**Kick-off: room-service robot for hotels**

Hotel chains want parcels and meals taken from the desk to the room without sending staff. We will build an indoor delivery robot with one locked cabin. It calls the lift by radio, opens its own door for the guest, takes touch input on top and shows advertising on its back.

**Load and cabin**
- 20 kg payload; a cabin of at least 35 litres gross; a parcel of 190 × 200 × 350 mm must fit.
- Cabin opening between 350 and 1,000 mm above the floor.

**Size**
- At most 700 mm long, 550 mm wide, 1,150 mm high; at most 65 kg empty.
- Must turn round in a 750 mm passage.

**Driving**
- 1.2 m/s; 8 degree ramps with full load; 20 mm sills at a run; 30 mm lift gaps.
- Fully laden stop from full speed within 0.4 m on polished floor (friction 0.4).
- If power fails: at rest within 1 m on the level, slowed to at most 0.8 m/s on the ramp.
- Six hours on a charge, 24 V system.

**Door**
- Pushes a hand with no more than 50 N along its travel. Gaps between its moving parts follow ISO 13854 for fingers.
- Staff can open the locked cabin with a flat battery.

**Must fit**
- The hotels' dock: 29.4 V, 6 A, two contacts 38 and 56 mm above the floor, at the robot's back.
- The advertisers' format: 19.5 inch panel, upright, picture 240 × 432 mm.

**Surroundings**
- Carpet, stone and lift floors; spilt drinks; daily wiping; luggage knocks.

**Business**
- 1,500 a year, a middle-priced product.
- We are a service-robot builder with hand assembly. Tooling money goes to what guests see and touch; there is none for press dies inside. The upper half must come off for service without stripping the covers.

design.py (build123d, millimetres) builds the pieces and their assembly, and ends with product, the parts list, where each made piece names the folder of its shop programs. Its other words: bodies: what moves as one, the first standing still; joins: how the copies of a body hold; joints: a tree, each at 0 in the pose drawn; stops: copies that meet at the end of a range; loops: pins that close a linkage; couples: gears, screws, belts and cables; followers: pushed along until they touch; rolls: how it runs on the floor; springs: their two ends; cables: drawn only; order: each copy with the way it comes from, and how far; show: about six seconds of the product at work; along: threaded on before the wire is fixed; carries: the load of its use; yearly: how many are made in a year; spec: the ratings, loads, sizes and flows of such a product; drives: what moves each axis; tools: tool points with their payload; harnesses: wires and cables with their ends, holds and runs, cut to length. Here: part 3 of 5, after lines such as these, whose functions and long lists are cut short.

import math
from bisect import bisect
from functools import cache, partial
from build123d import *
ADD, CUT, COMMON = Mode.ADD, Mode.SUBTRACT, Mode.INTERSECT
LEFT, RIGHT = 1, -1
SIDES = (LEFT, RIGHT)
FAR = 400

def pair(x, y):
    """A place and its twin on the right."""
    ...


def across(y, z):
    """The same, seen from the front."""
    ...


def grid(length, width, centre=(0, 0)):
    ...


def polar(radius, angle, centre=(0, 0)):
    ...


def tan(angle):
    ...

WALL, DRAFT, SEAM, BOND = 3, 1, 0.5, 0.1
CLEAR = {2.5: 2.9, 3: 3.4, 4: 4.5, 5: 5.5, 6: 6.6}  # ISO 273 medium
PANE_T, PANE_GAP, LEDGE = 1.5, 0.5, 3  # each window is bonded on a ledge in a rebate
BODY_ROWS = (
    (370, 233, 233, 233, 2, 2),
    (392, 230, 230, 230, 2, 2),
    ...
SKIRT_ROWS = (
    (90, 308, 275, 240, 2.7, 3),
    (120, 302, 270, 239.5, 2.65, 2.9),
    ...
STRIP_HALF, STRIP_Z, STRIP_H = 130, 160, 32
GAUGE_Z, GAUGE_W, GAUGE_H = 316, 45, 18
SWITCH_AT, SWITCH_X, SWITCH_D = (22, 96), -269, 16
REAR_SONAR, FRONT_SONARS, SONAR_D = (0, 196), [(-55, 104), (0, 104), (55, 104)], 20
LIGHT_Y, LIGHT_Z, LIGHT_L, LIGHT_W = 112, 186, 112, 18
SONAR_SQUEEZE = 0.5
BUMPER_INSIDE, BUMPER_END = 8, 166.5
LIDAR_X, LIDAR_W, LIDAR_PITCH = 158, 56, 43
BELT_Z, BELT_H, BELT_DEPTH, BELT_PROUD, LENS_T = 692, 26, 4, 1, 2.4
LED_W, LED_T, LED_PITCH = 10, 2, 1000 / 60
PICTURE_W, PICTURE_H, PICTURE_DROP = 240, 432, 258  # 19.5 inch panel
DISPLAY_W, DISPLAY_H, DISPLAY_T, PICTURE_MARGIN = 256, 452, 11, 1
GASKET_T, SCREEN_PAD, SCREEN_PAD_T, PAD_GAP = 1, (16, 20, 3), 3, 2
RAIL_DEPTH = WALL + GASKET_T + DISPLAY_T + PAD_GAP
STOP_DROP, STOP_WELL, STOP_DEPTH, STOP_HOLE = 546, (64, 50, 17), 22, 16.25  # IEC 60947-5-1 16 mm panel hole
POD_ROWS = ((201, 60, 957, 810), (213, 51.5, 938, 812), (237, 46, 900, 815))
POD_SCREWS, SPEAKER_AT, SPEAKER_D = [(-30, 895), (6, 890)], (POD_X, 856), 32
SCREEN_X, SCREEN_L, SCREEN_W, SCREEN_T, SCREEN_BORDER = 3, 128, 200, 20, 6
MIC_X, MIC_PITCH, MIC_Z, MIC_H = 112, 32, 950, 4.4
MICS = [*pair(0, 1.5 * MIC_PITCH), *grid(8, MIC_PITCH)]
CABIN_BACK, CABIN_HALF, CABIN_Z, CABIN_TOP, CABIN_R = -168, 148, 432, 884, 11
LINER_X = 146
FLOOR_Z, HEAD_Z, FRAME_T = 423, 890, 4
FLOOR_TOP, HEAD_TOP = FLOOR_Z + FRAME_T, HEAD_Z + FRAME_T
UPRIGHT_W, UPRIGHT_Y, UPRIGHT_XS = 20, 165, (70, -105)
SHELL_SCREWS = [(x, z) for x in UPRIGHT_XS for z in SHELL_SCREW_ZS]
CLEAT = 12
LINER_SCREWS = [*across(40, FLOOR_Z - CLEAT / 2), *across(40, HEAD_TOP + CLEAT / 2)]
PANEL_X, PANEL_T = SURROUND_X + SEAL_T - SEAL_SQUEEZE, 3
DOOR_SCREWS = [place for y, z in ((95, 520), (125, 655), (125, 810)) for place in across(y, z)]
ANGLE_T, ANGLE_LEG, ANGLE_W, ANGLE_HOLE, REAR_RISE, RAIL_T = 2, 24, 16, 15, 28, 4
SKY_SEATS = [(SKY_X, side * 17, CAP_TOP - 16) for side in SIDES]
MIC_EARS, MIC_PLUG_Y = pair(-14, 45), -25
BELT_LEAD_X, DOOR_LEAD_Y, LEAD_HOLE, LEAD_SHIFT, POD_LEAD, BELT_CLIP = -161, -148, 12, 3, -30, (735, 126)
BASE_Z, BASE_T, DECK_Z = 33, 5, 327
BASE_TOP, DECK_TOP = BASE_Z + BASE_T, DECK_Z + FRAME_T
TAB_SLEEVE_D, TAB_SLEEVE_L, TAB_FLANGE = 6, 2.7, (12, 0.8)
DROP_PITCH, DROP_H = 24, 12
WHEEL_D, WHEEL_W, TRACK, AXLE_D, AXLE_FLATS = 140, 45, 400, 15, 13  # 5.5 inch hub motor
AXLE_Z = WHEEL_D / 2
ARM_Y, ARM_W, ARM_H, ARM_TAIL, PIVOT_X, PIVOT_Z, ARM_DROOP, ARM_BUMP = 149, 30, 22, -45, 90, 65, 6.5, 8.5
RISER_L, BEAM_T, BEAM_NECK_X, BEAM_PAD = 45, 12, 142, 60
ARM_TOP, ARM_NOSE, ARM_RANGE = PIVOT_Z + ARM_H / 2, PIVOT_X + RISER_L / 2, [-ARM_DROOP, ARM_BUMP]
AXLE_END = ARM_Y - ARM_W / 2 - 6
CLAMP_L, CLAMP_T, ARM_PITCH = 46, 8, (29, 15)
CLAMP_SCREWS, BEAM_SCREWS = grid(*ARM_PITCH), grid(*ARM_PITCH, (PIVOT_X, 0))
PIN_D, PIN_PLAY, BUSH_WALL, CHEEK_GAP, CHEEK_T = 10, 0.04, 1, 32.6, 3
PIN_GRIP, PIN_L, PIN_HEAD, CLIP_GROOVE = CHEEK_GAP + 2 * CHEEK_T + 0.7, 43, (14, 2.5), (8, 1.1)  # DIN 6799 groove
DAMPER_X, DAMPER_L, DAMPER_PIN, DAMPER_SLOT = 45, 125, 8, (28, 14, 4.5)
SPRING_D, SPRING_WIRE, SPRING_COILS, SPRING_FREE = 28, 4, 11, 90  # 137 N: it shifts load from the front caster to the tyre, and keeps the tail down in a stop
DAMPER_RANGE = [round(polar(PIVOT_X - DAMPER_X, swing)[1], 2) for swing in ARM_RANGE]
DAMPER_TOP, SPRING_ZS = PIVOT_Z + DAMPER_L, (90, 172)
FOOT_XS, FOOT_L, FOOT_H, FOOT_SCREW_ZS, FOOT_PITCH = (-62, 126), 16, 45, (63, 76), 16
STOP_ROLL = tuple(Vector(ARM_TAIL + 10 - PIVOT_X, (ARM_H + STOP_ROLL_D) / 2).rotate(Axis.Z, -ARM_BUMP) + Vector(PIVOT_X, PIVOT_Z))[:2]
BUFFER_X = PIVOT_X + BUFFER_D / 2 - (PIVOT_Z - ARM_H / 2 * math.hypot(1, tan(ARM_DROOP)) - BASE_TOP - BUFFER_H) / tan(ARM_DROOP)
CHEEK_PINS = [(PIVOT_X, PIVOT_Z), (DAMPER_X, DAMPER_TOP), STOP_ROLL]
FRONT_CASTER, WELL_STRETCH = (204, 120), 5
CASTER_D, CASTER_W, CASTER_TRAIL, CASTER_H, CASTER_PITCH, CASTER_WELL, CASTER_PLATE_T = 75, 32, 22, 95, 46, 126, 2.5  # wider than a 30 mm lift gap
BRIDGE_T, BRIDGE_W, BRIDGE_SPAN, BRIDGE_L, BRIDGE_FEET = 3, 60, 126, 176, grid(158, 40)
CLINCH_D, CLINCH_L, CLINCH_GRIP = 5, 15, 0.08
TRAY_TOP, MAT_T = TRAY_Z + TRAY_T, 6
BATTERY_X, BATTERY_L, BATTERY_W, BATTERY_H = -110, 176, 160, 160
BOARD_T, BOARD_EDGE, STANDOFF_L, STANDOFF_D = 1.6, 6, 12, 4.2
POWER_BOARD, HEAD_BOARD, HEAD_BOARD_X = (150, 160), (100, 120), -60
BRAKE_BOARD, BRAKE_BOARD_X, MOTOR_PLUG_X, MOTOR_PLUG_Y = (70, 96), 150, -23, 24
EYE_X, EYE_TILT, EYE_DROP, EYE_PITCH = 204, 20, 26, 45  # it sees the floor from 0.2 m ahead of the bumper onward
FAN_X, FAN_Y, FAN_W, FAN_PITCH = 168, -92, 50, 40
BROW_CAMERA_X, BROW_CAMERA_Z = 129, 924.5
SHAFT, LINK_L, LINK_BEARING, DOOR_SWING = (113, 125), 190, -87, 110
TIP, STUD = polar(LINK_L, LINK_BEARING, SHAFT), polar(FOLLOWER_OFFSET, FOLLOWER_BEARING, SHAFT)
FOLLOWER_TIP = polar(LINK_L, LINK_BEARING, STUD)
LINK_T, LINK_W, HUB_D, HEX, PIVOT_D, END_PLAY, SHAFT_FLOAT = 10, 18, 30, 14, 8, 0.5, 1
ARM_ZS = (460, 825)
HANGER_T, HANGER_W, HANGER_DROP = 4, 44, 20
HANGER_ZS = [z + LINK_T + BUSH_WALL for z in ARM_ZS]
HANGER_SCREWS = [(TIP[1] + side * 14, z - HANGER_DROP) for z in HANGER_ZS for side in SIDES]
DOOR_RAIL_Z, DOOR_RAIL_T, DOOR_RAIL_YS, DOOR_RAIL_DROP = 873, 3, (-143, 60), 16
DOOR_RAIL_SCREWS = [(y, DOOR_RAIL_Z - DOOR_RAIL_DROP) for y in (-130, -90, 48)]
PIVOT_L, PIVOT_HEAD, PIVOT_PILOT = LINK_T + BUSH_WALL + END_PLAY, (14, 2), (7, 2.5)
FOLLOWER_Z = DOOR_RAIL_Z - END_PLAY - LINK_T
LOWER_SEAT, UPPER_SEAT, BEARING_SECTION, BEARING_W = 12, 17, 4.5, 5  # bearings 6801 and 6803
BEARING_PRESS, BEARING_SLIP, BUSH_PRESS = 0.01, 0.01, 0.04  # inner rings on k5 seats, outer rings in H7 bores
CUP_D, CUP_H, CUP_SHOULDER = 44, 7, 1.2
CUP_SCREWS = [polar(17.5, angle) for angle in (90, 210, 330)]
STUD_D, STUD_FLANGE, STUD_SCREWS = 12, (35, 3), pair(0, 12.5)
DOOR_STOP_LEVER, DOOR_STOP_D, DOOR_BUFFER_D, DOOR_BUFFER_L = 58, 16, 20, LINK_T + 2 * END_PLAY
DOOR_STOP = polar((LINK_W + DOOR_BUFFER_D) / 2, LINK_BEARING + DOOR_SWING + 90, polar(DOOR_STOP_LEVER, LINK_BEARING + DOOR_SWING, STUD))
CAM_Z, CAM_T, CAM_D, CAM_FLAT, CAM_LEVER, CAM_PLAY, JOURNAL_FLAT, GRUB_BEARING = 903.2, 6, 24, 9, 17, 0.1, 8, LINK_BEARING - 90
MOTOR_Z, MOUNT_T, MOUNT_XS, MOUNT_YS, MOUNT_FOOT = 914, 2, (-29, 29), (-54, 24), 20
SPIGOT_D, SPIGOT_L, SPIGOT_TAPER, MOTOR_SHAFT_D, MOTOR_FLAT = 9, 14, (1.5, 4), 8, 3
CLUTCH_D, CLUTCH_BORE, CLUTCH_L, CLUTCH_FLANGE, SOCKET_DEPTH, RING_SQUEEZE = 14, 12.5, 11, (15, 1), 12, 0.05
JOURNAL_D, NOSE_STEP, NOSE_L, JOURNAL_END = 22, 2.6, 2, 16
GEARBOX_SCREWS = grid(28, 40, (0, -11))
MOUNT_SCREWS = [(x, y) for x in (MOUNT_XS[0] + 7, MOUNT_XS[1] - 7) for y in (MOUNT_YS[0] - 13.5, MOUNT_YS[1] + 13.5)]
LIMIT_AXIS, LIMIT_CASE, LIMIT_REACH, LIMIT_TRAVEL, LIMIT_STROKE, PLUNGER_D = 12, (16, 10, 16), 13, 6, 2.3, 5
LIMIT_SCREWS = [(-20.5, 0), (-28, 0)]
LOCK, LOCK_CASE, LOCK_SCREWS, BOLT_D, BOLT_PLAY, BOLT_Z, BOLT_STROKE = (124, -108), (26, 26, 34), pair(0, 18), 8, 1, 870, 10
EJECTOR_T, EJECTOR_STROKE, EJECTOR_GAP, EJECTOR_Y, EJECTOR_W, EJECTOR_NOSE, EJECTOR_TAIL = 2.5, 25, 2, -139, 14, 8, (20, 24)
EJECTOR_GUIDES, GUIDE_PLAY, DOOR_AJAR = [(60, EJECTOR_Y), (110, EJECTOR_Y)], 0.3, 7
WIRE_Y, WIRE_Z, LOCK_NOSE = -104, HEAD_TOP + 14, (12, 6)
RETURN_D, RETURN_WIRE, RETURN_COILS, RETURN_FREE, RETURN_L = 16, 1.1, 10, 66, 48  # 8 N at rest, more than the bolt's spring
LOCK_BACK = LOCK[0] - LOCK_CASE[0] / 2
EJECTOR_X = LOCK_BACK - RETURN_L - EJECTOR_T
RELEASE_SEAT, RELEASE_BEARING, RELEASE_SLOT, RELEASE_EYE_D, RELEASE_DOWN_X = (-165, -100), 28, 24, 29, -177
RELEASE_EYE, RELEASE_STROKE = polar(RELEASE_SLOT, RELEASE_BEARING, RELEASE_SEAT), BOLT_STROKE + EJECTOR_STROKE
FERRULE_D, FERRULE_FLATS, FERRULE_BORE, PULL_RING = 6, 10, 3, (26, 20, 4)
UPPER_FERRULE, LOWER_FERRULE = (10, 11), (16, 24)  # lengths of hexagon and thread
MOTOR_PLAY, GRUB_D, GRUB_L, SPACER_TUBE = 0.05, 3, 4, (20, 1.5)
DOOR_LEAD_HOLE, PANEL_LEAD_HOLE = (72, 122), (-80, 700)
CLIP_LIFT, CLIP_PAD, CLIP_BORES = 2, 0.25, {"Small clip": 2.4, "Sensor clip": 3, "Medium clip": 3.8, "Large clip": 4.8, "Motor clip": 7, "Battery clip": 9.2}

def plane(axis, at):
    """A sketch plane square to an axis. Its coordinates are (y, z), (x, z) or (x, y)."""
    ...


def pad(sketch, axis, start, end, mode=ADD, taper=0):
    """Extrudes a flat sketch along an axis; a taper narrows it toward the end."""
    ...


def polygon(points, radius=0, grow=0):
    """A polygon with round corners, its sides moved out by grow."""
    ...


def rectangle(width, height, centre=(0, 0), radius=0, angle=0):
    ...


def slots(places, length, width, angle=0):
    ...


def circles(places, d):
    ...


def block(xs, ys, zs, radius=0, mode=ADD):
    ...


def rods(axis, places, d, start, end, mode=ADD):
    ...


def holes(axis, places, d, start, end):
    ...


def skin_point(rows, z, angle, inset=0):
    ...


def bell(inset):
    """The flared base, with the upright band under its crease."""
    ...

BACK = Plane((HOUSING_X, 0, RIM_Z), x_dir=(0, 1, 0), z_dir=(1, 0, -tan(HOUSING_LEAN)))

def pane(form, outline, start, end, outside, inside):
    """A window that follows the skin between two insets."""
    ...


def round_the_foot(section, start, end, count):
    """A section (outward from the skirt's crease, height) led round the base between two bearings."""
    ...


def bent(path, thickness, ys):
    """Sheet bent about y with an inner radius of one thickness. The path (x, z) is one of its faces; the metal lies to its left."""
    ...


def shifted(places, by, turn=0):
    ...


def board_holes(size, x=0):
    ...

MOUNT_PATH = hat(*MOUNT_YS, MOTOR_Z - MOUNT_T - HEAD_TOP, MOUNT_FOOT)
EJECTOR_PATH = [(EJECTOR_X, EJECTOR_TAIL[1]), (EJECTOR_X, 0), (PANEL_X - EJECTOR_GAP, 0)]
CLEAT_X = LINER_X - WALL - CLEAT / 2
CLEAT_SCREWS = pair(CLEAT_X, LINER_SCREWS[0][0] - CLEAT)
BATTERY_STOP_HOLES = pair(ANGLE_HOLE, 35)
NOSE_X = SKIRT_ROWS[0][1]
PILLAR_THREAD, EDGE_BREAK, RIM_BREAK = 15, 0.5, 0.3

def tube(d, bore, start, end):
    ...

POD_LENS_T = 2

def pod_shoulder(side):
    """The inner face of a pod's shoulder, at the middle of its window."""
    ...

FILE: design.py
def make_clutch_hub():
    flange, height = CLUTCH_FLANGE
    with BuildPart() as hub:
        rods("z", [(0, 0)], CLUTCH_BORE, -CLUTCH_L, 0)
        chamfer(hub.edges().sort_by(Axis.Z)[0], EDGE_BREAK)
        rods("z", [(0, 0)], flange, 0, height)
        with BuildSketch(plane("z", -CLUTCH_L)):
            Circle((MOTOR_SHAFT_D + MOTOR_PLAY) / 2)
            split(bisect_by=plane("x", MOTOR_FLAT + MOTOR_PLAY / 2), keep=Keep.BOTTOM)
        extrude(amount=CLUTCH_L + height, mode=CUT)
    return hub.part


def make_arm_spacer():
    return tube(SPACER_TUBE[0], SPACER_TUBE[0] - 2 * SPACER_TUBE[1], ARM_ZS[0] + LINK_T, ARM_ZS[1])


def bearing_cup(seat):
    outside = seat + 2 * BEARING_SECTION
    with BuildPart() as cup:
        add(tube(CUP_D, outside - 2 * CUP_SHOULDER, -CUP_H, 0))
        holes("z", [(0, 0)], outside + BEARING_SLIP, -BEARING_W, 0)
        chamfer(cup.edges().group_by(Axis.Z)[-1], EDGE_BREAK)
        holes("z", CUP_SCREWS, CLEAR[3], -CUP_H, 0)
    return cup.part


def make_lower_cup():
    return bearing_cup(LOWER_SEAT)


def make_upper_cup():
    return bearing_cup(UPPER_SEAT)


def make_pivot_pin():
    with BuildPart() as pin:
        rods("z", [(0, 0)], PIVOT_D - PIN_PLAY, 0, PIVOT_L)
        rods("z", [(0, 0)], PIVOT_PILOT[0] - PIN_PLAY / 2, PIVOT_L, PIVOT_L + PIVOT_PILOT[1])
        chamfer(pin.edges().sort_by(Axis.Z)[-1], 0.3)
        with BuildSketch():
            RegularPolygon(PIVOT_HEAD[0] / 2, 6, major_radius=False)
        extrude(amount=-PIVOT_HEAD[1])
        holes("z", [(0, 0)], 5, -PIVOT_HEAD[1], PIVOT_L + PIVOT_PILOT[1])
    return pin.part


STUD_SHOULDER, STUD_GRIP = HEAD_TOP - FOLLOWER_Z - LINK_T - SHAFT_FLOAT, HEAD_TOP - FOLLOWER_Z + BUSH_WALL + END_PLAY
STUD_L = STUD_GRIP + 3.5


def make_follower_stud():
    with BuildPart() as stud:
        rods("z", [(0, 0)], PIN_D - PIN_PLAY, 0, STUD_L)
        chamfer(stud.edges().sort_by(Axis.Z)[-1], EDGE_BREAK)
        rods("z", [(0, 0)], STUD_D, 0, STUD_SHOULDER)
        rods("z", [(0, 0)], STUD_FLANGE[0], -STUD_FLANGE[1], 0)
        add(tube(STUD_D, CLIP_GROOVE[0], STUD_GRIP, STUD_GRIP + CLIP_GROOVE[1]), mode=CUT)
        holes("z", STUD_SCREWS, CLEAR[5], -STUD_FLANGE[1], 0)
    return stud.part


DOOR_STOP_SHOULDER = HEAD_Z - DOOR_RAIL_Z
DOOR_STOP_GRIP = DOOR_STOP_SHOULDER + DOOR_BUFFER_L

DOOR_STOP_L, DOOR_STOP_THREAD = DOOR_STOP_GRIP + 3.5, 10


def make_door_stop():
    with BuildPart() as post:
        rods("z", [(0, 0)], PIN_D - PIN_PLAY, 0, DOOR_STOP_L)
        chamfer(post.edges().sort_by(Axis.Z)[-1], EDGE_BREAK)
        rods("z", [(0, 0)], DOOR_STOP_D, 0, DOOR_STOP_SHOULDER)
        add(tube(DOOR_STOP_D, CLIP_GROOVE[0], DOOR_STOP_GRIP, DOOR_STOP_GRIP + CLIP_GROOVE[1]), mode=CUT)
        holes("z", [(0, 0)], 5, 0, DOOR_STOP_THREAD)
    return post.part


def make_door_buffer():
    return tube(DOOR_BUFFER_D, PIN_D, 0, DOOR_BUFFER_L)


def make_limit_cam():
    """Drawn as it stands when the door is open, with its flat square to the plunger."""
    with BuildSketch() as bore:
        Circle((UPPER_SEAT + CAM_PLAY) / 2)
        split(bisect_by=plane("x", JOURNAL_FLAT + CAM_PLAY / 2), keep=Keep.BOTTOM)
    with BuildPart() as cam:
        with BuildSketch():
            Circle(CAM_D / 2)
            add(polygon([(-CAM_FLAT, 0), (CAM_D / 2 - 1, 0), (6 - CAM_FLAT, CAM_LEVER + 3), (-CAM_FLAT, CAM_LEVER + 3)], 1.5))
            add(bore.sketch, rotation=GRUB_BEARING + DOOR_SWING, mode=CUT)
        extrude(amount=CAM_T)
        with BuildSketch(Plane((0, 0, CAM_T / 2), z_dir=(*polar(1, GRUB_BEARING + DOOR_SWING), 0))):
            Circle(GRUB_D / 2)
        extrude(amount=CAM_D, mode=CUT)
    return cam.part


def make_ejector():
    """A strip with two guide slots, whose ends are its stops, a nose toward the door, and a tail bent up for the sheath."""
    (rear, _), (front, _) = EJECTOR_GUIDES
    width, half = EJECTOR_TAIL[0], EJECTOR_W / 2
    with BuildPart() as slide:
        bent([*EJECTOR_PATH[:2], (EJECTOR_X + width, 0)], EJECTOR_T, (WIRE_Y - width / 2, WIRE_Y + width / 2))
        block((EJECTOR_X + 3 * EJECTOR_T, EJECTOR_X + width), (EJECTOR_Y, WIRE_Y), (0, EJECTOR_T))
        block((rear - EJECTOR_STROKE - half, front + half), (EJECTOR_Y - half, EJECTOR_Y + half), (0, EJECTOR_T), 2)
        block((front, EJECTOR_PATH[-1][0]), (EJECTOR_Y - EJECTOR_NOSE / 2, EJECTOR_Y + EJECTOR_NOSE / 2), (0, EJECTOR_T), 3)
        for x, y in EJECTOR_GUIDES:
            pad(slots([(x - EJECTOR_STROKE / 2, y)], EJECTOR_STROKE + TAB_SLEEVE_D, TAB_SLEEVE_D + GUIDE_PLAY), "z", 0, EJECTOR_T, CUT)
        holes("x", [(WIRE_Y, WIRE_Z - HEAD_TOP)], CLEAR[6], EJECTOR_X, EJECTOR_X + EJECTOR_T)
    return slide.part


def make_return_spring():
    return tube(RETURN_D, RETURN_D - 2 * RETURN_WIRE, 0, RETURN_L)


def make_motor_mount():
    """Drawn with its bends along y; it stands turned a quarter."""
    with BuildPart() as mount:
        bent(MOUNT_PATH, MOUNT_T, (-MOUNT_XS[1], -MOUNT_XS[0]))
        for places, d in (([(0, 0)], UPPER_SEAT + 1), (GEARBOX_SCREWS + MOUNT_SCREWS, CLEAR[4])):
            holes("z", shifted(places, (0, 0), -90), d, 0, MOTOR_Z - HEAD_TOP)
    return mount.part


# ======== Circuit boards, bare ========
def bare_board(size):
    with BuildPart() as board:
        pad(rectangle(*size), "z", 0, BOARD_T)
        holes("z", board_holes(size), 3.2, 0, BOARD_T)
    return board.part


def make_power_board():
    return bare_board(POWER_BOARD)


def make_head_board():
    return bare_board(HEAD_BOARD)


def make_brake_board():
    with BuildPart() as board:
        add(bare_board(BRAKE_BOARD))
        holes("z", [peg for plug in pair(MOTOR_PLUG_X, MOTOR_PLUG_Y) for peg in shifted(pair(-4, 8.4), plug)], 3, 0, BOARD_T)  # the pegs of Mini-Fit 5569 headers
    return board.part


# ======== Bought parts: outsides and mountings only
HEADS = {"ISO4762": {2.5: (4.5, 2.5, 2), 3: (5.5, 3, 2.5), 4: (7, 4, 3), 5: (8.5, 5, 4), 6: (10, 6, 5)},
         "ISO7380": {3: (5.7, 1.65, 2), 4: (7.6, 2.2, 2.5), 5: (9.5, 2.75, 3), 6: (10.5, 3.3, 4)},
         "TAPPING": {2.9: (5.5, 2.4, 2), 4.2: (8, 3.5, 2.5)}}


def make_screw(standard, d, length):
    head, height, key = HEADS[standard][d]
    crown, shoulder = (0.45 * head, 0.9 * height) if standard == "ISO4762" else (0.3 * head, 0.35 * height)
    tip, point = (0.1 * d, 0.8 * d) if standard == "TAPPING" else (0.38 * d, 0.12 * d)
    with BuildPart() as screw:
        revolve(Plane.XZ * polygon([(0, -length), (tip, -length), (d / 2, point - length), (d / 2, 0), (head / 2, 0), (head / 2, shoulder), (crown, height), (0, height)]), Axis.Z)
        with BuildSketch(plane("z", height)):
            RegularPolygon(key / 2, 6, major_radius=False)
        extrude(amount=-0.55 * height, mode=CUT)
    return screw.part


def make_set_screw():
    with BuildPart() as screw:
        rods("z", [(0, 0)], GRUB_D, -GRUB_L, 0)
        with BuildSketch():
            RegularPolygon(GRUB_D / 4, 6, major_radius=False)
        extrude(amount=-GRUB_D / 2, mode=CUT)
    return screw.part


def make_lock_nut(d, flats, hexagon, height):
    with BuildPart() as nut:
        with BuildSketch():
            RegularPolygon(flats / 2, 6, major_radius=False)
        extrude(amount=hexagon)
        rods("z", [(0, 0)], flats - 0.6, hexagon, height)
        holes("z", [(0, 0)], d, 0, height)
    return nut.part


def make_tab_sleeve():
    flange, height = TAB_FLANGE
    with BuildPart() as sleeve:
        add(tube(TAB_SLEEVE_D, CLEAR[4], 0, TAB_SLEEVE_L))
        add(tube(flange, CLEAR[4], TAB_SLEEVE_L, TAB_SLEEVE_L + height))
    return sleeve.part


def make_grommet(hole, wall, bore=0):
    """Its flange lies on z = 0, and its lip catches behind the wall."""
    r = hole / 2
    with BuildPart() as grommet:
        revolve(Plane.XZ * polygon([(bore / 2, 1), (r + 1.5, 1), (r + 1.5, 0), (r, 0), (r, -wall), (r + 0.6, -wall), (r - 0.3, -wall - 1), (bore / 2, -wall - 1)]), Axis.Z)
    return grommet.part


def plain(d, start, end):
    with BuildPart() as round_:
        rods("z", [(0, 0)], d, start, end)
    return round_.part


def make_clinch_stud():
    with BuildPart() as stud:
        rods("z", [(0, 0)], CLINCH_D, -CLINCH_L, 0)
        rods("z", [(0, 0)], CLINCH_D + CLINCH_GRIP, -2.5, 0)
    return stud.part


def make_e_clip():
    with BuildPart() as clip:
        add(tube(16, CLIP_GROOVE[0], 0, 1))
        block((0, 8), (-3.4, 3.4), (0, 1), mode=CUT)
    return clip.part


def make_bush(bore):
    with BuildPart() as bush:
        add(tube(bore + 2 * BUSH_WALL + BUSH_PRESS, bore + 0.03, -9, 0))
        add(tube(bore + 7, bore + 0.03, 0, BUSH_WALL))
    return bush.part


def make_inner_ring(seat):
    return tube(seat + 2.9, seat, 0, BEARING_W)


def make_outer_ring(seat):
    return tube(seat + 2 * BEARING_SECTION, seat + 3, 0, BEARING_W)


def make_hub_stator():
    """Axle and stator of a hub motor, about its middle; the axle points to -y."""
    end = AXLE_END - TRACK / 2
    with BuildPart() as stator:
        rods("y", [(0, 0)], AXLE_D, end, WHEEL_W / 2 - 4.1)
        for side in SIDES:
            block((-AXLE_D, AXLE_D), (end, ARM_Y + ARM_W / 2 - TRACK / 2), (side * AXLE_FLATS / 2, side * AXLE_D), mode=CUT)
        rods("y", [(0, 0)], 98, -11, 11)
        rods("y", [(0, 0)], 22, -13.9, 13.9)
    return stator.part


def make_hub_rotor():
    with BuildPart() as rotor:
        rods("y", [(0, 0)], 114, -WHEEL_W / 2, WHEEL_W / 2)
        chamfer(rotor.edges().filter_by(GeomType.CIRCLE), 2)
        holes("y", [(0, 0)], 99, -14, 14)
        holes("y", [(0, 0)], AXLE_D + 0.06, -WHEEL_W / 2, WHEEL_W / 2 - 4)
    return rotor.part


def make_hub_tyre():
    with BuildPart() as tyre:
        with BuildSketch():
            add(rectangle(2 * (WHEEL_D / 2 - 57), WHEEL_W - 4, (57, 0), 7))
            add(rectangle(114, WHEEL_W), mode=CUT)
            add(circles([(WHEEL_D / 2, y) for y in (-10, -3.5, 3.5, 10)], 2.5), mode=CUT)
        revolve(axis=Axis.Y)
    return tyre.part


def make_damper_body():
    with BuildPart() as damper:
        rods("y", [(0, DAMPER_TOP)], 18, 0.2 - CHEEK_GAP / 2, CHEEK_GAP / 2 - 0.2)
        rods("z", [(0, 0)], 16, 122, DAMPER_TOP - 3)
        rods("z", [(0, 0)], 30, SPRING_ZS[1], SPRING_ZS[1] + 4)
        holes("z", [(0, 0)], 8.06, 122, 165)
        holes("y", [(0, DAMPER_TOP)], PIN_D + 0.03, -CHEEK_GAP, CHEEK_GAP)
    return damper.part


def make_damper_rod():
    with BuildPart() as rod:
        rods("y", [(0, PIVOT_Z)], 16, 0.2 - DAMPER_SLOT[1] / 2, DAMPER_SLOT[1] / 2 - 0.2)
        rods("z", [(0, 0)], 8, PIVOT_Z, 155)
        rods("z", [(0, 0)], 30, SPRING_ZS[0] - 4, SPRING_ZS[0])
        holes("y", [(0, PIVOT_Z)], DAMPER_PIN + 0.06, -ARM_W, ARM_W)
    return rod.part


def make_spring():
    return tube(SPRING_D, SPRING_D - 2 * SPRING_WIRE, 0, SPRING_ZS[1] - SPRING_ZS[0])


def make_caster_plate():
    with BuildPart() as top:
        pad(rectangle(CASTER_PITCH + 12, CASTER_PITCH + 12, radius=5), "z", CASTER_H - CASTER_PLATE_T, CASTER_H)
        rods("z", [(0, 0)], 14, CASTER_H - 17, CASTER_H)
        rods("z", [(0, 0)], 22, CASTER_H - 19, CASTER_H - 17)
        holes("z", grid(CASTER_PITCH, CASTER_PITCH), CLEAR[5], CASTER_H - CASTER_PLATE_T, CASTER_H)
    return top.part


def make_caster_fork():
    hub, crown = (-CASTER_TRAIL, CASTER_D / 2), CASTER_H - 16.9
    with BuildPart() as fork:
        rods("z", [(0, 0)], 44, crown, CASTER_H - CASTER_PLATE_T - 0.05)
        for side in SIDES:
            pad(polygon([(15, crown + 4), (-15, crown + 4), (hub[0] - 10, hub[1] - 7), (hub[0] + 5, hub[1] - 9)], 3), "y", side * (CASTER_W / 2 + 0.2), side * (CASTER_W / 2 + 2.7))
        rods("y", [hub], 8, -CASTER_W / 2 - 4, CASTER_W / 2 + 4)
        holes("z", [(0, 0)], 14.06, crown, CASTER_H)
    return fork.part


def make_caster_wheel():
    with BuildPart() as wheel:
        rods("y", [(0, 0)], CASTER_D, -CASTER_W / 2, CASTER_W / 2)
        fillet(wheel.edges().filter_by(GeomType.CIRCLE), 6)
        holes("y", [(0, 0)], 8.06, -CASTER_W, CASTER_W)
    return wheel.part


def boxed(length, width, zs, radius, tapped=(), d=3, depth=6):
    """A cased unit; its tapped holes are in the face at z = 0."""
    with BuildPart() as unit:
        pad(rectangle(length, width, radius=radius), "z", *zs)
        if tapped:
            holes("z", tapped, d, -depth, depth)
    return unit.part


def make_battery():
    with BuildPart() as pack:
        pad(rectangle(BATTERY_W, BATTERY_H, (0, BATTERY_H / 2), 6), "x", -BATTERY_L / 2, BATTERY_L / 2)
    return pack.part


def finned(size, tapped, d):
    """An aluminium case that hangs from its base, with cooling fins underneath."""
    length, width, height = size
    with BuildPart() as case:
        add(boxed(length, width, (-height, 0), 3, tapped, d, 8))
        with BuildSketch(plane("z", -height)):
            with GridLocations(0, 9, 1, int(width / 9) - 1):
                Rectangle(length, 5)
        extrude(amount=5, mode=CUT)
    return case.part


def make_lidar():
    with BuildPart() as lidar:
        add(boxed(LIDAR_W, LIDAR_W, (0, 24), 5, grid(LIDAR_PITCH, LIDAR_PITCH), 2.5))
        rods("z", [(0, 0)], 48, 24, 41)
        fillet(lidar.edges().sort_by(Axis.Z)[-1], 2)
    return lidar.part


def make_depth_camera():
    with BuildPart() as camera:
        add(boxed(90, 25, (0, 25), 10, across(EYE_PITCH / 2, 0)))
        holes("z", [(0, 0), *across(25, 0)], 10, 24, 25)
    return camera.part


def make_fan():
    with BuildPart() as fan:
        pad(rectangle(FAN_W, FAN_W, radius=4), "x", 0, 10)
        with BuildSketch(plane("x", 0)):
            Circle(FAN_W / 2 - 1.5)
            Circle(11, mode=CUT)
            with PolarLocations(17, 7):
                Rectangle(20, 5, rotation=25, mode=CUT)
        extrude(amount=10, mode=CUT)
        holes("x", grid(FAN_PITCH, FAN_PITCH), 4.3, 0, 10)
    return fan.part


def make_drop_sensor():
    with BuildPart() as sensor:
        pad(rectangle(14, DROP_PITCH + 8, radius=3), "z", 0, 2)
        pad(rectangle(14, 16, radius=1), "z", 2, DROP_H)
        rods("z", [(0, 0)], 10, -3, 0)
        holes("z", pair(0, DROP_PITCH / 2), CLEAR[3], 0, 2)
    return sensor.part


def make_bumper_switch():
    """A ribbon switch round the base plate's edge; the bumper's face gives way onto it."""
    with BuildPart() as ribbon:
        add(round_the_foot(rectangle(3, BASE_T, (0.5 + BOND, BASE_Z + BASE_T / 2)), 1.5 - BUMPER_END, BUMPER_END - 1.5, 67))
        block((NOSE_X - 22, NOSE_X), (-5, 5), (BASE_Z + 0.5, BASE_TOP - 0.5))
    return ribbon.part


def make_sonar():
    with BuildPart() as sonar:
        rods("z", [(0, 0)], SONAR_D + SONAR_SQUEEZE, -22, 0)
        rods("z", [(0, 0)], SONAR_D + 4, 0, 1.5)
        holes("z", [(0, 0)], 15, 1, 1.5)
    return sonar.part


def make_gauge():
    with BuildPart() as gauge:
        pad(rectangle(GAUGE_W - 0.4, GAUGE_H - 0.4, radius=1), "x", 0, 14)
        for side in SIDES:  # snap wings
            pad(polygon([(x, side * (GAUGE_W / 2 + out)) for x, out in ((4.7, -0.5), (4.7, 0.6), (11, -0.5))]), "z", -4, 4)
            pad(polygon([(x, side * (GAUGE_W / 2 + out)) for x, out in ((2, 0), (2, -2.2), (13, -2.2), (13, -1.2), (3, -1.2), (3, 0))]), "z", -GAUGE_H, GAUGE_H, CUT)
        pad(rectangle(GAUGE_W + 3, GAUGE_H + 3, radius=2), "x", -1.5, 0)
    return gauge.part


def make_main_switch():
    with BuildPart() as switch:
        rods("z", [(0, 0)], SWITCH_D, -24, 0)
        rods("z", [(0, 0)], 18.5, 0, 2)
        rods("z", [(0, 0)], 12, 2, 3.5)
    return switch.part


def make_stop_button():
    with BuildPart() as button:
        rods("z", [(0, 0)], 29, 6, 15)
        fillet(button.edges().sort_by(Axis.Z)[-1], 4)
        rods("z", [(0, 0)], 20, 0, 6)
        rods("z", [(0, 0)], SWITCH_D, -24, 0)
    return button.part


def make_panel_nut():
    with BuildPart() as nut:
        with BuildSketch():
            RegularPolygon(9.5, 6, major_radius=False)
            Circle(SWITCH_D / 2, mode=CUT)
        extrude(amount=3)
    return nut.part


DISPLAY_BOX, DISPLAY_BOX_DROP = (150, 70, 17), 235


def make_display():
    with BuildPart() as display:
        pad(rectangle(DISPLAY_W, DISPLAY_H, (0, -PICTURE_DROP), 2), "z", WALL, WALL + DISPLAY_T)
        pad(rectangle(*DISPLAY_BOX[:2], (0, -DISPLAY_BOX_DROP), 3), "z", WALL + DISPLAY_T, WALL + DISPLAY_T + DISPLAY_BOX[2])
    return display.part


def make_touch_panel():
    with BuildPart() as panel:
        pad(rectangle(SCREEN_L + 2 * SCREEN_BORDER, SCREEN_W + 2 * SCREEN_BORDER, radius=10), "z", -WALL - SCREEN_T, -WALL)
        pad(rectangle(SCREEN_L - 2, SCREEN_W - 1, radius=3), "z", -WALL, -1)
    return panel.part


def make_sky_camera():
    with BuildPart() as camera:
        pad(rectangle(26, 42, radius=3), "z", -2, 0)
        pad(rectangle(24, 24, radius=2), "z", -10, -2)
        rods("z", [(0, 0)], 14, 0, 13)
        holes("z", pair(0, SKY_SEATS[0][1]), CLEAR[3], -2, 0)
    return camera.part


def make_brow_camera():
    height = BROW_CAMERA_Z - HEAD_TOP
    with BuildPart() as camera:
        add(boxed(22, 30, (0, height + 9), 2, pair(0, 9)))
        rods("x", [(0, height)], 10, 11, 40)
    return camera.part


def make_microphones():
    with BuildPart() as bar:
        pad(rectangle(14, 3 * MIC_PITCH + 14, radius=2), "z", -2, 0)
        pad(slots(shifted(MIC_EARS, (5, 0)), 20, 10), "z", -2, 0)
        pad(rectangle(12, 24, (0, MIC_PLUG_Y)), "z", -7, -2)
        rods("z", MICS, 5, 0, MIC_H)
        holes("z", MIC_EARS, CLEAR[3], -2, 0)
    return bar.part


def make_speaker():
    with BuildPart() as speaker:
        rods("z", [(0, 0)], SPEAKER_D, 0, 20)
        fillet(speaker.edges().sort_by(Axis.Z)[-1], 2)
        rods("z", [(0, 0)], SPEAKER_D + 12, -2, 0)
        rods("z", [(0, 0)], 24, -10, -2)
    return speaker.part


def led_strip(start, end):
    """A strip that lies in the belt groove between two bearings, with its LEDs."""
    bearings = [start + (end - start) * k / 24 for k in range(25)]

    def edge_view(z):
        back, front = ([skin_point(BODY_ROWS, z, a, BELT_DEPTH - BOND - lift) for a in bearings] for lift in (0, 0.6))
        return Wire([Edge.make_spline(back), Edge.make_line(back[-1], front[-1]), Edge.make_spline(front[::-1]), Edge.make_line(front[0], back[0])])

    track = Edge.make_spline([skin_point(BODY_ROWS, BELT_Z, a, BELT_DEPTH - 0.45) for a in bearings])
    count = int(track.length / LED_PITCH)
    spots = [0.5 + (k - (count - 1) / 2) * LED_PITCH / track.length for k in range(count)]
    with BuildPart() as strip:
        add(Solid.make_loft([edge_view(BELT_Z - LED_W / 2), edge_view(BELT_Z + LED_W / 2)], True))
        with BuildSketch(*[Plane(track @ u, x_dir=track % u, z_dir=(track % u).cross(Vector(0, 0, 1))) for u in spots]):
            Rectangle(5, 5)
        extrude(amount=LED_T - 0.4)
    return strip.part


@cache
def make_left_belt_leds():
    return led_strip(48, 135)


@cache
def make_left_skirt_leds():
    return pane(bell, rectangle(LED_W, LIGHT_L - 16, (LIGHT_Y, LIGHT_Z)), 100, FAR, PANE_T + BOND, PANE_T + BOND + LED_T)


def make_door_motor():
    with BuildPart() as motor:
        block((-20, 20), (-42, 16), (0, 28), 4)
        rods("y", [(0, 16)], 31, -99, -42)
        holes("z", [(0, 0)], MOTOR_SHAFT_D + 0.06, 0, 22)
        holes("z", [(0, 0)], 26, 8, 16)
        holes("z", GEARBOX_SCREWS, 4, 0, 8)
    return motor.part


def make_door_motor_shaft():
    with BuildPart() as shaft:
        rods("z", [(0, 0)], MOTOR_SHAFT_D, -14, 21.9)
        rods("z", [(0, 0)], 25, 8.1, 15.9)
        block((MOTOR_FLAT, MOTOR_SHAFT_D), (-4, 4), (-14, -2), mode=CUT)
    return shaft.part


def make_limit_switch():
    length, width, height = LIMIT_CASE
    with BuildPart() as switch:
        block((-length, 0), (-width / 2, width / 2), (0, height))
        block((-2 * length, 0), (-width / 2, width / 2), (0, 2))
        holes("x", [(0, LIMIT_AXIS)], PLUNGER_D + 0.06, -8 - LIMIT_TRAVEL, 0)
        holes("z", LIMIT_SCREWS, CLEAR[3], 0, 2)
    return switch.part


def make_limit_plunger():
    with BuildPart() as plunger:
        rods("x", [(0, LIMIT_AXIS)], PLUNGER_D, -8, LIMIT_REACH)
        fillet(plunger.edges().sort_by(Axis.X)[-1], 2)
    return plunger.part


def make_door_lock():
    length, width, height = LOCK_CASE
    with BuildPart() as lock:
        pad(rectangle(length, width, radius=2), "z", 0, height)
        pad(rectangle(length, width + 20, radius=3), "z", 0, 2)
        rods("x", [(WIRE_Y - LOCK[1], WIRE_Z - HEAD_TOP)], LOCK_NOSE[0], -length / 2 - LOCK_NOSE[1], 0)
        holes("z", [(0, 0)], BOLT_D + 0.06, 0, height / 2 + BOLT_STROKE)
        holes("z", LOCK_SCREWS, CLEAR[4], 0, 2)
    return lock.part


def make_lock_bolt():
    """Its bevel faces the door, which can be pushed shut by hand."""
    tip = BOLT_Z - HEAD_TOP
    with BuildPart() as bolt:
        rods("z", [(0, 0)], BOLT_D, tip, LOCK_CASE[2] / 2)
        split(bisect_by=Plane((1 - BOLT_D / 2, 0, tip), z_dir=(-1, 0, 1)))
    return bolt.part


def make_ferrule(height, length):
    """A threaded end of the release cable's sheath; its hexagon bears on z = 0."""
    with BuildPart() as ferrule:
        with BuildSketch():
            RegularPolygon(FERRULE_FLATS / 2, 6, major_radius=False)
        extrude(amount=height)
        rods("z", [(0, 0)], FERRULE_D, -length, 0)
        holes("z", [(0, 0)], FERRULE_BORE + 0.06, -length, height)
    return ferrule.part


def make_thumb_nut():
    with BuildPart() as nut:
        add(tube(16, FERRULE_D, -6, 0))
        add(tube(24, FERRULE_D, -14, -6))
    return nut.part


def make_release_pull():
    """The ring and its stem, which is swaged on the wire."""
    (d, bore, thickness), (height, length) = PULL_RING, LOWER_FERRULE
    with BuildPart() as pull:
        rods("z", [(0, 0)], FERRULE_BORE, -length - 2, height)
        for size, mode in ((d, ADD), (bore, CUT)):
            rods("y", [(0, -length - d / 2)], size, -thickness / 2, thickness / 2, mode)
    return pull.part


def make_cable_clip(bore):
    """A self-adhesive nylon clip; the bundle runs along x."""
    with BuildPart() as clip:
        pad(rectangle(14, 14, radius=2), "z", 0, 1.5)
        rods("x", [(0, CLIP_LIFT + bore / 2)], bore + 2.4, -3, 3)
        holes("x", [(0, CLIP_LIFT + bore / 2)], bore, -3, 3)
    return clip.part


# ======== Where each copy stands ========
UP, DOWN, FORE, AFT = (0, 0, 1), (0, 0, -1), (1, 0, 0), (-1, 0, 0)
PLACES, SCREWS, CLIPS = {}, {}, {}


def put(name, *places):
    """Adds copies of a piece and gives their names."""
    known = PLACES.setdefault(name, [])
    first = len(known) + 1
    known += places or [Location()]
    return [f"{name}-{k}" for k in range(first, len(known) + 1)]


def copies(name, piece):
    return [place * piece for place in PLACES[name]]


def facing(point, way):
    return Plane(tuple(point), z_dir=tuple(way)).location


def level(places, z):
    return [(x, y, z) for x, y in places]


def screws(standard, d, length, seats, way, reach=4):
    """Screws whose heads bear at the seats and look along way. Machine screws have a locking patch (DIN 267-28)"""
    size = f"{d}x{length}" if standard == "TAPPING" else f"M{d}x{length}"
    name = {"ISO4762": "Cap screw ", "ISO7380": "Button screw ", "TAPPING": "Tapping screw "}[standard] + size
    SCREWS[name] = f"{standard} {size}"
    return step(put(name, *[facing(seat, way) for seat in seats]), way, length + reach)


def step(names, way=None, travel=60):
    return {"put": names, "from": list(way), "travel": travel} if way is not None else {"put": names}


def group(name, steps, way, travel):
    """Built on the bench, then fitted as one."""
    return [{"group": name, "steps": steps}, step(["@" + name], way, travel)]


def stand(name, places, z):
    return put(name, *[Pos(x, y, z) for x, y in places])


def join(kind, names, to):
    joins.extend([name, to, kind] for name in names)
    return names


def carry(body_name, names):
    """Copies, or the step that fits them, move with this body."""
    bodies.setdefault(body_name, []).extend(names["put"] if isinstance(names, dict) else names)
    return names


def clips(carrier, way, travel, *entries):
    """Cable clips stuck on a face that looks along way: (name, size, foot, the way the bundle runs)."""
    names = []
    for name, size, foot, along in entries:
        names += put(f"{size} clip", Plane(foot, x_dir=along, z_dir=way).location)
        CLIPS[name] = {"by": names[-1], "at": list(Vector(foot) + Vector(way) * (CLIP_LIFT + CLIP_BORES[f"{size} clip"] / 2)), "along": list(along)}
    return step(join("glue", names, carrier), way, travel)


def wall_clip(carrier, rows, name, size, bearing, z, hollow=CLIP_PAD):
    """A clip inside the skirt or a shell; its adhesive pad fills the hollow of the wall."""
    foot, ahead, above = (skin_point(rows, z + rise, bearing + turn, WALL + hollow) for rise, turn in ((0, 0), (0, 0.1), (0.1, 0)))
    along = (ahead - foot).normalized()
    return clips(carrier, (above - foot).cross(along).normalized(), 20, (name, size, foot, along))


def grommets(name, carrier, way, *seats):
    """Rubber grommets or plugs, snapped in from one side."""
    return step(join("snap", put(name, *seats), carrier), way, 8)


def on_ceiling(x, y):
    return facing((x, y, CABIN_TOP - (LINER_X - x) * tan(DRAFT)), (tan(DRAFT), 0, -1))


def on_wall(side, x, z):
    return facing((x, side * (CABIN_HALF - (LINER_X - x) * tan(DRAFT)), z), (tan(DRAFT), -side, 0))


def hinge(name, on, at, axis, **more):
    joints.append({"name": name, "type": "hinge", "on": on, "moves": name, "at": list(at), "axis": list(axis), **more})


bodies, joins, joints, loops, stops, springs, followers, couples = {"chassis": []}, [], [], [], [], [], [], []
SIDE_NAMES = {LEFT: "left", RIGHT: "right"}
CASTER_NAMES = [f"{end} {side}" for end in ("rear", "front") for side in SIDE_NAMES.values()]
ACROSS = (0, 1, 0)


def caster(name, on, x, y, turn=0):
    """The three parts of a caster, and the places of its four bolts."""
    hub = (x - CASTER_TRAIL, y, CASTER_D / 2)
    hinge(f"{name} swivel", on, (x, y, CASTER_H - 11), UP)
    hinge(f"{name} caster", f"{name} swivel", hub, ACROSS)
    parts = carry(on, put("Caster plate", Pos(x, y) * Rot(Z=turn))) + carry(f"{name} swivel", put("Caster fork", Pos(x, y))) + carry(f"{name} caster", put("Caster wheel", Pos(hub)))
    return parts, shifted(grid(CASTER_PITCH, CASTER_PITCH), (x, y), turn)


def rear_caster_unit(name, x, y, turn):
    parts, bolts = caster(name, "chassis", x, y, turn)
    return group(f"{name} caster", [
        step(bridge := put("Caster bridge", Pos(x, y, BASE_TOP) * Rot(Z=turn))),
        step(join("press", stand("Clinch stud", bolts, CASTER_H + BRIDGE_T), bridge[0]), UP, 20),  # a caster is changed from below; the studs clinch into the sheet
        step(parts, DOWN),
        *[{"put": put("Lock nut M5", *[facing(seat, DOWN) for seat in level(bolts[k::2], CASTER_H - CASTER_PLATE_T)]), "path": [[0, 0, -10], [*polar(100, turn + side * 90), 0]]} for k, side in enumerate(SIDES)],
    ], UP, 110)


def drive_unit(side):
    """Hub motor, rocker with its front caster, damper and their cheeks."""
    name, y, out, inward = SIDE_NAMES[side], side * ARM_Y, (0, side, 0), (0, -side, 0)
    arm, wheel, damper, rod = (f"{name} {part}" for part in ("suspension", "wheel", "damper", "damper rod"))
    hub = Pos(0, side * TRACK / 2, AXLE_Z) * Rot(Z=90 - side * 90)
    outer = CHEEK_GAP / 2 + CHEEK_T
    lever = carry(arm, put("Swing arm", Pos(0, y)))
    cheeks = put("Cheek", *[plane("y", y + way * (CHEEK_GAP + CHEEK_T) / 2 + CHEEK_T / 2).location for way in (-side, side)])
    spring = carry(rod, put("Spring", Pos(DAMPER_X, y, SPRING_ZS[0])))
    roll = put("Stop roll", facing((STOP_ROLL[0], y, STOP_ROLL[1]), out))
    buffer = join("glue", put("Buffer", facing((BUFFER_X, y, BASE_TOP), DOWN)), "Base plate-1")
    hinge(arm, "chassis", (PIVOT_X, y, PIVOT_Z), ACROSS, range=ARM_RANGE)
    hinge(wheel, arm, hub.position, ACROSS)
    front_caster, bolts = caster(f"front {name}", arm, FRONT_CASTER[0], side * FRONT_CASTER[1])
    hinge(damper, "chassis", (DAMPER_X, y, DAMPER_TOP), ACROSS)
    joints.append({"name": rod, "type": "slide", "on": damper, "moves": rod, "at": [DAMPER_X, y, 140], "axis": list(UP), "range": DAMPER_RANGE})
    loops.append({"between": [rod, arm], "at": [DAMPER_X, y, PIVOT_Z], "axis": list(ACROSS)})
    stops.extend({"joint": arm, "at": end, "between": lever + other} for end, other in zip(ARM_RANGE, (buffer, roll)))
    springs.append({"copy": spring[0], "from": [rod, [DAMPER_X, y, SPRING_ZS[0]]], "to": [damper, [DAMPER_X, y, SPRING_ZS[1]]]})
    strut = group(f"{name} strut", [
        step(carry(rod, put("Damper rod", Pos(DAMPER_X, y)))),
        step(spring, UP, 80),
        step(carry(damper, put("Damper body", Pos(DAMPER_X, y))), UP),
    ], UP, 40)
    swinging = group(f"{name} arm", [
        step(lever),
        *[step(join("press", carry(arm, put("Arm bush", facing((PIVOT_X, y + way * ARM_W / 2, PIVOT_Z), (0, way, 0)))), lever[0]), (0, way, 0), 15) for way in SIDES],
        *strut,
        step(join("press", carry(arm, put("Damper pin", facing((DAMPER_X, y - ARM_W / 2, PIVOT_Z), ACROSS))), lever[0]), inward, 35),
        step(carry(arm, put("Hub motor stator", hub)) + carry(wheel, put("Hub motor rotor", hub) + put("Hub motor tyre", hub)), UP, 220),
        step(carry(arm, put("Axle clamp", Pos(0, y, AXLE_Z + AXLE_FLATS / 2))), UP, 130),
        carry(arm, screws("ISO4762", 6, 20, level(shifted(CLAMP_SCREWS, (0, y)), AXLE_Z + AXLE_FLATS / 2 + CLAMP_T), UP)),
    ], DOWN, 180)
    return [step(buffer, UP), *group(f"{name} drive", [
        step(cheeks[:1]),
        step(put("Cheek foot", *[Pos(x, y) for x in FOOT_XS]), out),
        screws("ISO4762", 5, 12, [(x, y - side * outer, z) for x in FOOT_XS for z in FOOT_SCREW_ZS], inward),
        step(cheeks[1:], out),
        screws("ISO4762", 5, 12, [(x, y + side * outer, z) for x in FOOT_XS for z in FOOT_SCREW_ZS], out),
        *swinging,
        step(roll, UP, 120),
        step(put("Suspension pin", *[facing((x, y + side * outer, z), inward) for x, z in CHEEK_PINS[:2]]), out, 100),
        step(put("Suspension pin", facing((STOP_ROLL[0], y - side * outer, STOP_ROLL[1]), out)), inward),
        step(put("Pin clip", *[Plane((x, y + way * (PIN_GRIP + 0.05 - outer), z), x_dir=DOWN, z_dir=(0, way, 0)).location for (x, z), way in zip(CHEEK_PINS, (-side, -side, side))]), UP, 160),
        step(carry(arm, put("Riser", Pos(0, y))), UP, 140),
        step(carry(arm, put("Caster beam", Pos(0, y, CASTER_H + BEAM_T / 2) * Rot(X=90 - side * 90))), UP, 120),
        carry(arm, screws("ISO4762", 6, 45, level(shifted(BEAM_SCREWS, (0, y)), CASTER_H + BEAM_T), UP, 100)),
        step(front_caster, DOWN),
        *[{"put": carry(arm, screws("ISO7380", 5, 12, level(bolts[k::2], CASTER_H - CASTER_PLATE_T), DOWN))["put"], "path": [[0, 0, -13], [0, way * 100, 0]]} for k, way in enumerate(SIDES)],  # the fork swivels out of the driver's way
    ], UP, 120)]


def board_on(name, size, x, z, carrier):
    """A board on clinched standoffs; z is the underside of the plate that carries it."""
    places = board_holes(size, x)
    return [
        step(join("press", stand("Standoff", places, z), carrier), DOWN, 20),  # they clinch into the sheet
        step(put(name, Pos(x, 0, z + STANDOFF_L)), UP),
        screws("ISO7380", 3, 6, level(places, z + STANDOFF_L + BOARD_T), UP),
    ]


def journal_unit(name, z, way):
    """A journal with its bearing pressed on; it plugs onto the door shaft through a frame plate, and a cup slips over it."""
    outward = Pos(*SHAFT, z) * Rot(Z=LINK_BEARING) * Rot(Y=0 if way == UP else 180)
    end = carry("door", put(f"{name} journal", outward))
    steps = [step(end), step(put(f"{name} bearing outer ring", outward) + join("press", carry("door", put(f"{name} bearing inner ring", outward)), end[0]), way, 20)]
    if way == UP:
        top = outward * Pos(0, 0, JOURNAL_END)
        steps += [
            step(join("press", carry("door", put("Tolerance ring", top)), end[0]), UP, 20),  # it grips by its waves and can slip
            step(join("press", carry("door", put("Clutch hub", top)), "Tolerance ring-1"), UP, 20),
        ]
    else:
        join("glue", end, "Door shaft-1")  # a retaining compound of medium strength, which a puller breaks
    return [
        *group(f"{name.lower()} journal", steps, way, 80),
        step(put(f"{name} cup", Pos(*SHAFT, z) * Rot(Y=180 if way == UP else 0)), way, 30),
        screws("ISO7380", 3, 10, level(shifted(CUP_SCREWS, SHAFT), z + way[2] * CUP_H), way),
    ]


def frame_fittings(z, way, rear_feet):
    """The cleats that take the liner and the brackets that take the rear shell."""
    return [
        step(put("Cleat", *[Pos(CLEAT_X, side * LINER_SCREWS[0][0], z + way[2] * CLEAT / 2) * Rot(Z=90 - side * 90) for side in SIDES]), way),
        screws("ISO4762", 4, 16, level(CLEAT_SCREWS, z + way[2] * CLEAT), way),
        step(put("Rear bracket", *[Pos(foot) for foot in rear_feet]), UP),
        screws("ISO7380", 4, 6, [(x + ANGLE_HOLE, y, top + ANGLE_T) for x, y, top in rear_feet], UP),
    ]

def side_unit(side):
    """A side shell with its belt, pod and speaker."""
    name, out, inward = SIDE_NAMES[side].capitalize(), (0, side, 0), (0, -side, 0)
    shell, pod, shoulder = put(f"{name} shell"), put(f"{name} pod"), pod_shoulder(side)
    inside = side * (POD_ROWS[0][0] - WALL)
    return [*group(f"{SIDE_NAMES[side]} side", [
        step(shell),
        step(join("glue", put(f"{name} belt LEDs"), shell[0]), out),
        step(join("glue", put(f"{name} belt lens"), shell[0]), out),
        wall_clip(shell[0], BODY_ROWS, f"{SIDE_NAMES[side]} wall", "Small", side * BELT_CLIP[1], BELT_CLIP[0]),
        step(join("glue", put("Speaker", facing((SPEAKER_AT[0], inside, SPEAKER_AT[1]), out)), shell[0]), inward, 90),
        *group(f"{SIDE_NAMES[side]} pod", [
            step(pod),
            step(lens := join("glue", put("Pod lens", shoulder.location), pod[0]), inward),
            step(join("glue", put("Pod LEDs", shoulder.offset(POD_LENS_T).location), lens[0]), inward),
        ], out, 40),
        screws("TAPPING", 4.2, 13, [(x, inside, z) for x, z in POD_SCREWS], inward),
    ], out, 140),
        screws("TAPPING", 4.2, 30, [(x, side * (UPRIGHT_Y - UPRIGHT_W / 2), z) for x, z in SHELL_SCREWS], inward, 25),
        grommets("Blanking plug", "Cabin liner-1", inward, *[on_wall(side, *place) for place in SHELL_SCREWS])]


def sonars(seats, carrier):
    return [step(join("press", put("Sonar", seat.location), carrier), seat.z_dir, 40) for seat in seats]


def battery_stop(name, x, turn, way):
    place = Pos(x, 0, TRAY_TOP) * Rot(Z=turn)
    stop = put("Battery stop", place)
    cushion = join("glue", put("Battery cushion", place * Plane((0, 0, 14), x_dir=UP, z_dir=AFT).location), stop[0])
    return [*group(f"{name} battery stop", [step(stop), step(cushion, (*polar(-1, turn), 0), 20)], way, 40),
            screws("ISO7380", 4, 6, level(shifted(BATTERY_STOP_HOLES, (x, 0), turn), TRAY_TOP + ANGLE_T), UP)]


def display_rail(name, height):
    """Its pads bear on the display's frame, at the edges."""
    seat = BACK.location * Pos(0, height, RAIL_DEPTH)
    rail = put("Display rail", seat)
    pads = put("Screen pad", *[seat * Pos(side * (DISPLAY_W - SCREEN_PAD[0]) / 2, 0, -SCREEN_PAD_T) for side in SIDES])
    return group(f"{name} rail", [step(rail), step(join("glue", pads, rail[0]), -BACK.z_dir, 20)], BACK.z_dir, 60)


def door_arm(k, way):
    arm = join("glue", carry("door", put("Door arm", Pos(*SHAFT, ARM_ZS[k]) * Rot(Z=LINK_BEARING))), "Door shaft-1")  # retaining compound takes up the hexagon's play
    return group(f"door arm {k + 1}", [step(arm), step(join("press", carry("door", put("Link bush", Pos(*TIP, ARM_ZS[k] + LINK_T))), arm[0]), UP, 15)], way, 40)


def door_unit():
    """The leaf with its hangers and rail, the shaft with both arms, and the follower link."""
    leaf = "door leaf"

    def pivot(place, z, thickness):
        return [step(carry(leaf, put("Pivot pin", Pos(*place, z - PIVOT_L))), DOWN, 20), carry(leaf, screws("ISO7380", 5, 12, [(*place, z + thickness)], UP))]

    link = carry("follower", put("Follower link", Pos(*STUD, FOLLOWER_Z) * Rot(Z=LINK_BEARING)))
    bushes = [put(name, facing((*end, FOLLOWER_Z), DOWN))[0] for name, end in (("Arm bush", STUD), ("Link bush", FOLLOWER_TIP))]
    steps = [
        step(carry(leaf, put("Door panel", plane("x", PANEL_X).location))),
        carry(leaf, grommets("Panel grommet", "Door panel-1", AFT, facing((PANEL_X, *PANEL_LEAD_HOLE), AFT))),
        carry(leaf, clips("Door panel-1", AFT, 20, ("door", "Small", (PANEL_X, PANEL_LEAD_HOLE[0], PANEL_LEAD_HOLE[1] + 40), DOWN))),
        step(carry(leaf, put("Door hanger", *[Pos(0, 0, z) for z in HANGER_ZS]) + put("Door rail", Pos(0, 0, DOOR_RAIL_Z))), AFT),
        carry(leaf, screws("ISO7380", 4, 8, [(PANEL_X + PANEL_T, y, z) for y, z in HANGER_SCREWS + DOOR_RAIL_SCREWS], FORE)),
        *group("door front", [
            step(carry(leaf, put("Door skin"))),
            step(join("glue", carry(leaf, put("Door LEDs")), "Door skin-1"), FORE),
            step(join("glue", carry(leaf, put("Door lens")), "Door skin-1"), FORE),
            step(join("glue", carry(leaf, put("Badge")), "Door lens-1"), FORE),
        ], FORE, 40),
        carry(leaf, screws("TAPPING", 4.2, 13, [(PANEL_X, y, z) for y, z in DOOR_SCREWS], AFT)),
        *group("door shaft", [
            step(carry("door", put("Door shaft", Pos(*SHAFT) * Rot(Z=LINK_BEARING)))),
            *door_arm(0, DOWN),
            step(carry("door", put("Arm spacer", Pos(*SHAFT))), UP, FAR),
            *door_arm(1, UP),
        ], AFT, 80),
        *[entry for z in HANGER_ZS for entry in pivot(TIP, z, HANGER_T)],
        *group("follower", [step(link), step(join("press", carry("follower", bushes), link[0]), DOWN, 15)], AFT, 80),
        *pivot(FOLLOWER_TIP, DOOR_RAIL_Z, DOOR_RAIL_T),
    ]
    hinge("door", "chassis", (*SHAFT, ARM_ZS[1]), UP, range=[0, DOOR_SWING], after={"lock": BOLT_STROKE})
    hinge(leaf, "door", (*TIP, ARM_ZS[1] + LINK_T / 2), UP)
    hinge("follower", leaf, (*FOLLOWER_TIP, FOLLOWER_Z + LINK_T / 2), UP)
    loops.append({"between": ["follower", "chassis"], "at": [*STUD, FOLLOWER_Z + LINK_T / 2], "axis": list(UP)})
    return group("door", steps, FORE, 220)


def door_stop_unit():
    root = Pos(*DOOR_STOP, HEAD_Z) * Rot(X=180)
    steps = [step(put("Door stop", root)), step(put("Door buffer", root * Pos(0, 0, DOOR_STOP_SHOULDER)), DOWN, 20), step(put("Pin clip", root * Pos(0, 0, DOOR_STOP_GRIP + 0.05)), AFT, 25)]
    stops.append({"joint": "door", "at": DOOR_SWING, "between": ["Follower link-1", "Door buffer-1"]})
    return [{"group": "door stop", "steps": steps}, {"put": ["@door stop"], "path": [[0, 0, -40], [FAR, 0, 0]]}, screws("ISO7380", 5, 12, [(*DOOR_STOP, HEAD_TOP)], UP)]


def limit_switch(name, place, pressed, striker):
    plunger = carry(name, put("Limit plunger", Pos(place[0] - pressed, place[1], HEAD_TOP)))
    joints.append({"name": name, "type": "slide", "on": "chassis", "moves": name, "at": [place[0] - 4, place[1], HEAD_TOP + LIMIT_AXIS], "axis": list(FORE), "range": [pressed - LIMIT_TRAVEL, pressed]})
    followers.append({"joint": name, "between": [*plunger, striker], "toward": 1})
    return [step(stand("Limit switch", [place], HEAD_TOP) + plunger, AFT if pressed else UP, 30), screws("ISO7380", 3, 6, level(shifted(LIMIT_SCREWS, place), HEAD_TOP + 2), UP)]


def lock_unit():
    joints.append({"name": "lock", "type": "slide", "on": "chassis", "moves": "lock", "at": [*LOCK, HEAD_TOP + 8], "axis": list(UP), "range": [0, BOLT_STROKE]})
    return [step(stand("Door lock", [LOCK], HEAD_TOP) + carry("lock", stand("Lock bolt", [LOCK], HEAD_TOP)), UP, 80), screws("ISO7380", 4, 6, level(shifted(LOCK_SCREWS, LOCK), HEAD_TOP + 2), UP, 40)]


def ejector_unit():
    """The release cable is pushed up behind the liner, bare end first; its sheath goes into the slide's ferrule, and its wire into the lock."""
    tail, back = (EJECTOR_X + EJECTOR_T, WIRE_Y, WIRE_Z), (LOCK_BACK, WIRE_Y, WIRE_Z)
    steps = [
        step(carry("ejector", put("Ejector", Pos(0, 0, HEAD_TOP)))),
        step(carry("ejector", put("Upper ferrule", facing((EJECTOR_X, WIRE_Y, WIRE_Z), AFT))), AFT),
        step(carry("ejector", put("Lock nut M6", facing(tail, FORE))), FORE, 100),
        step(put("Return spring", facing(tail, FORE)), FORE, 100),
    ]
    joints.append({"name": "ejector", "type": "slide", "on": "chassis", "moves": "ejector", "at": [*EJECTOR_GUIDES[1], HEAD_TOP + EJECTOR_T / 2], "axis": list(FORE), "range": [0, EJECTOR_STROKE]})
    springs.append({"copy": "Return spring-1", "from": ["ejector", list(tail)], "to": ["chassis", list(back)]})
    return [{"group": "ejector", "steps": steps},
            {"put": ["@ejector"], "path": [[-10, 0, 0], [0, 0, 36], [10, 0, 0], [0, -5, 0], [0, 0, 100]]},
            step(stand("Tab sleeve", EJECTOR_GUIDES, HEAD_TOP), UP, 120),
            screws("ISO7380", 4, 8, level(EJECTOR_GUIDES, HEAD_TOP + TAB_SLEEVE_L + TAB_FLANGE[1]), UP, 40)]


def release_unit():
    """The cable's lower end hangs through the keyhole's eye; a hand in the hatchway draws it into the slot and tightens its nut."""
    seat = Pos(*RELEASE_SEAT, DECK_TOP)
    end = put("Lower ferrule", seat) + put("Thumb nut", seat * Pos(0, 0, -FRAME_T)) + carry("release", put("Release pull", seat))
    joints.append({"name": "release", "type": "slide", "on": "chassis", "moves": "release", "at": [*RELEASE_SEAT, DECK_Z], "axis": list(DOWN), "range": [0, RELEASE_STROKE],
                   "after": {"lock": BOLT_STROKE, "door": DOOR_AJAR}})  # the bolt and the leaf that it moves stand ahead of it
    couples.append({"follows": "ejector", "drive": "release", "ratio": EJECTOR_STROKE / RELEASE_STROKE, "cable": True})
    return {"put": end, "path": [[*polar(RELEASE_SLOT, RELEASE_BEARING), 0], [0, 0, -22], [-30, -12, 0], [0, 0, -30], [-150, 0, 0]]}


def through_the_open_door(entry, *moves):
    """The door stands open for this step"""
    opened = Vector(polar(LINK_L, LINK_BEARING + DOOR_SWING, SHAFT)) - Vector(TIP)
    return {"put": entry["put"], "path": [*moves, [FAR, 0, 0]], "aside": dict.fromkeys(bodies["door leaf"], list(opened))}


STOP_SEAT = BACK.from_local_coords((0, -STOP_DROP, STOP_DEPTH))
DOCK_EYE = skin_point(SKIRT_ROWS, STRIP_Z, 180, PANE_T + BOND)
DOCK_WAY = Vector(ACROSS).cross(skin_point(SKIRT_ROWS, STRIP_Z + 5, 180) - skin_point(SKIRT_ROWS, STRIP_Z - 5, 180)).normalized()
GAUGE_X = skin_point(SKIRT_ROWS, GAUGE_Z - GAUGE_H / 2 - 1.5, 180).X
CABIN_FLOOR = Pos(0, 0, CABIN_Z + LINER_X * tan(DRAFT)) * Rot(Y=DRAFT)
SET_SCREW_WAY = (*polar(1, GRUB_BEARING), 0)

chassis_order = [
    step(put("Base plate")),
    step(join("glue", put("Bumper switch"), "Base plate-1"), UP, 20),
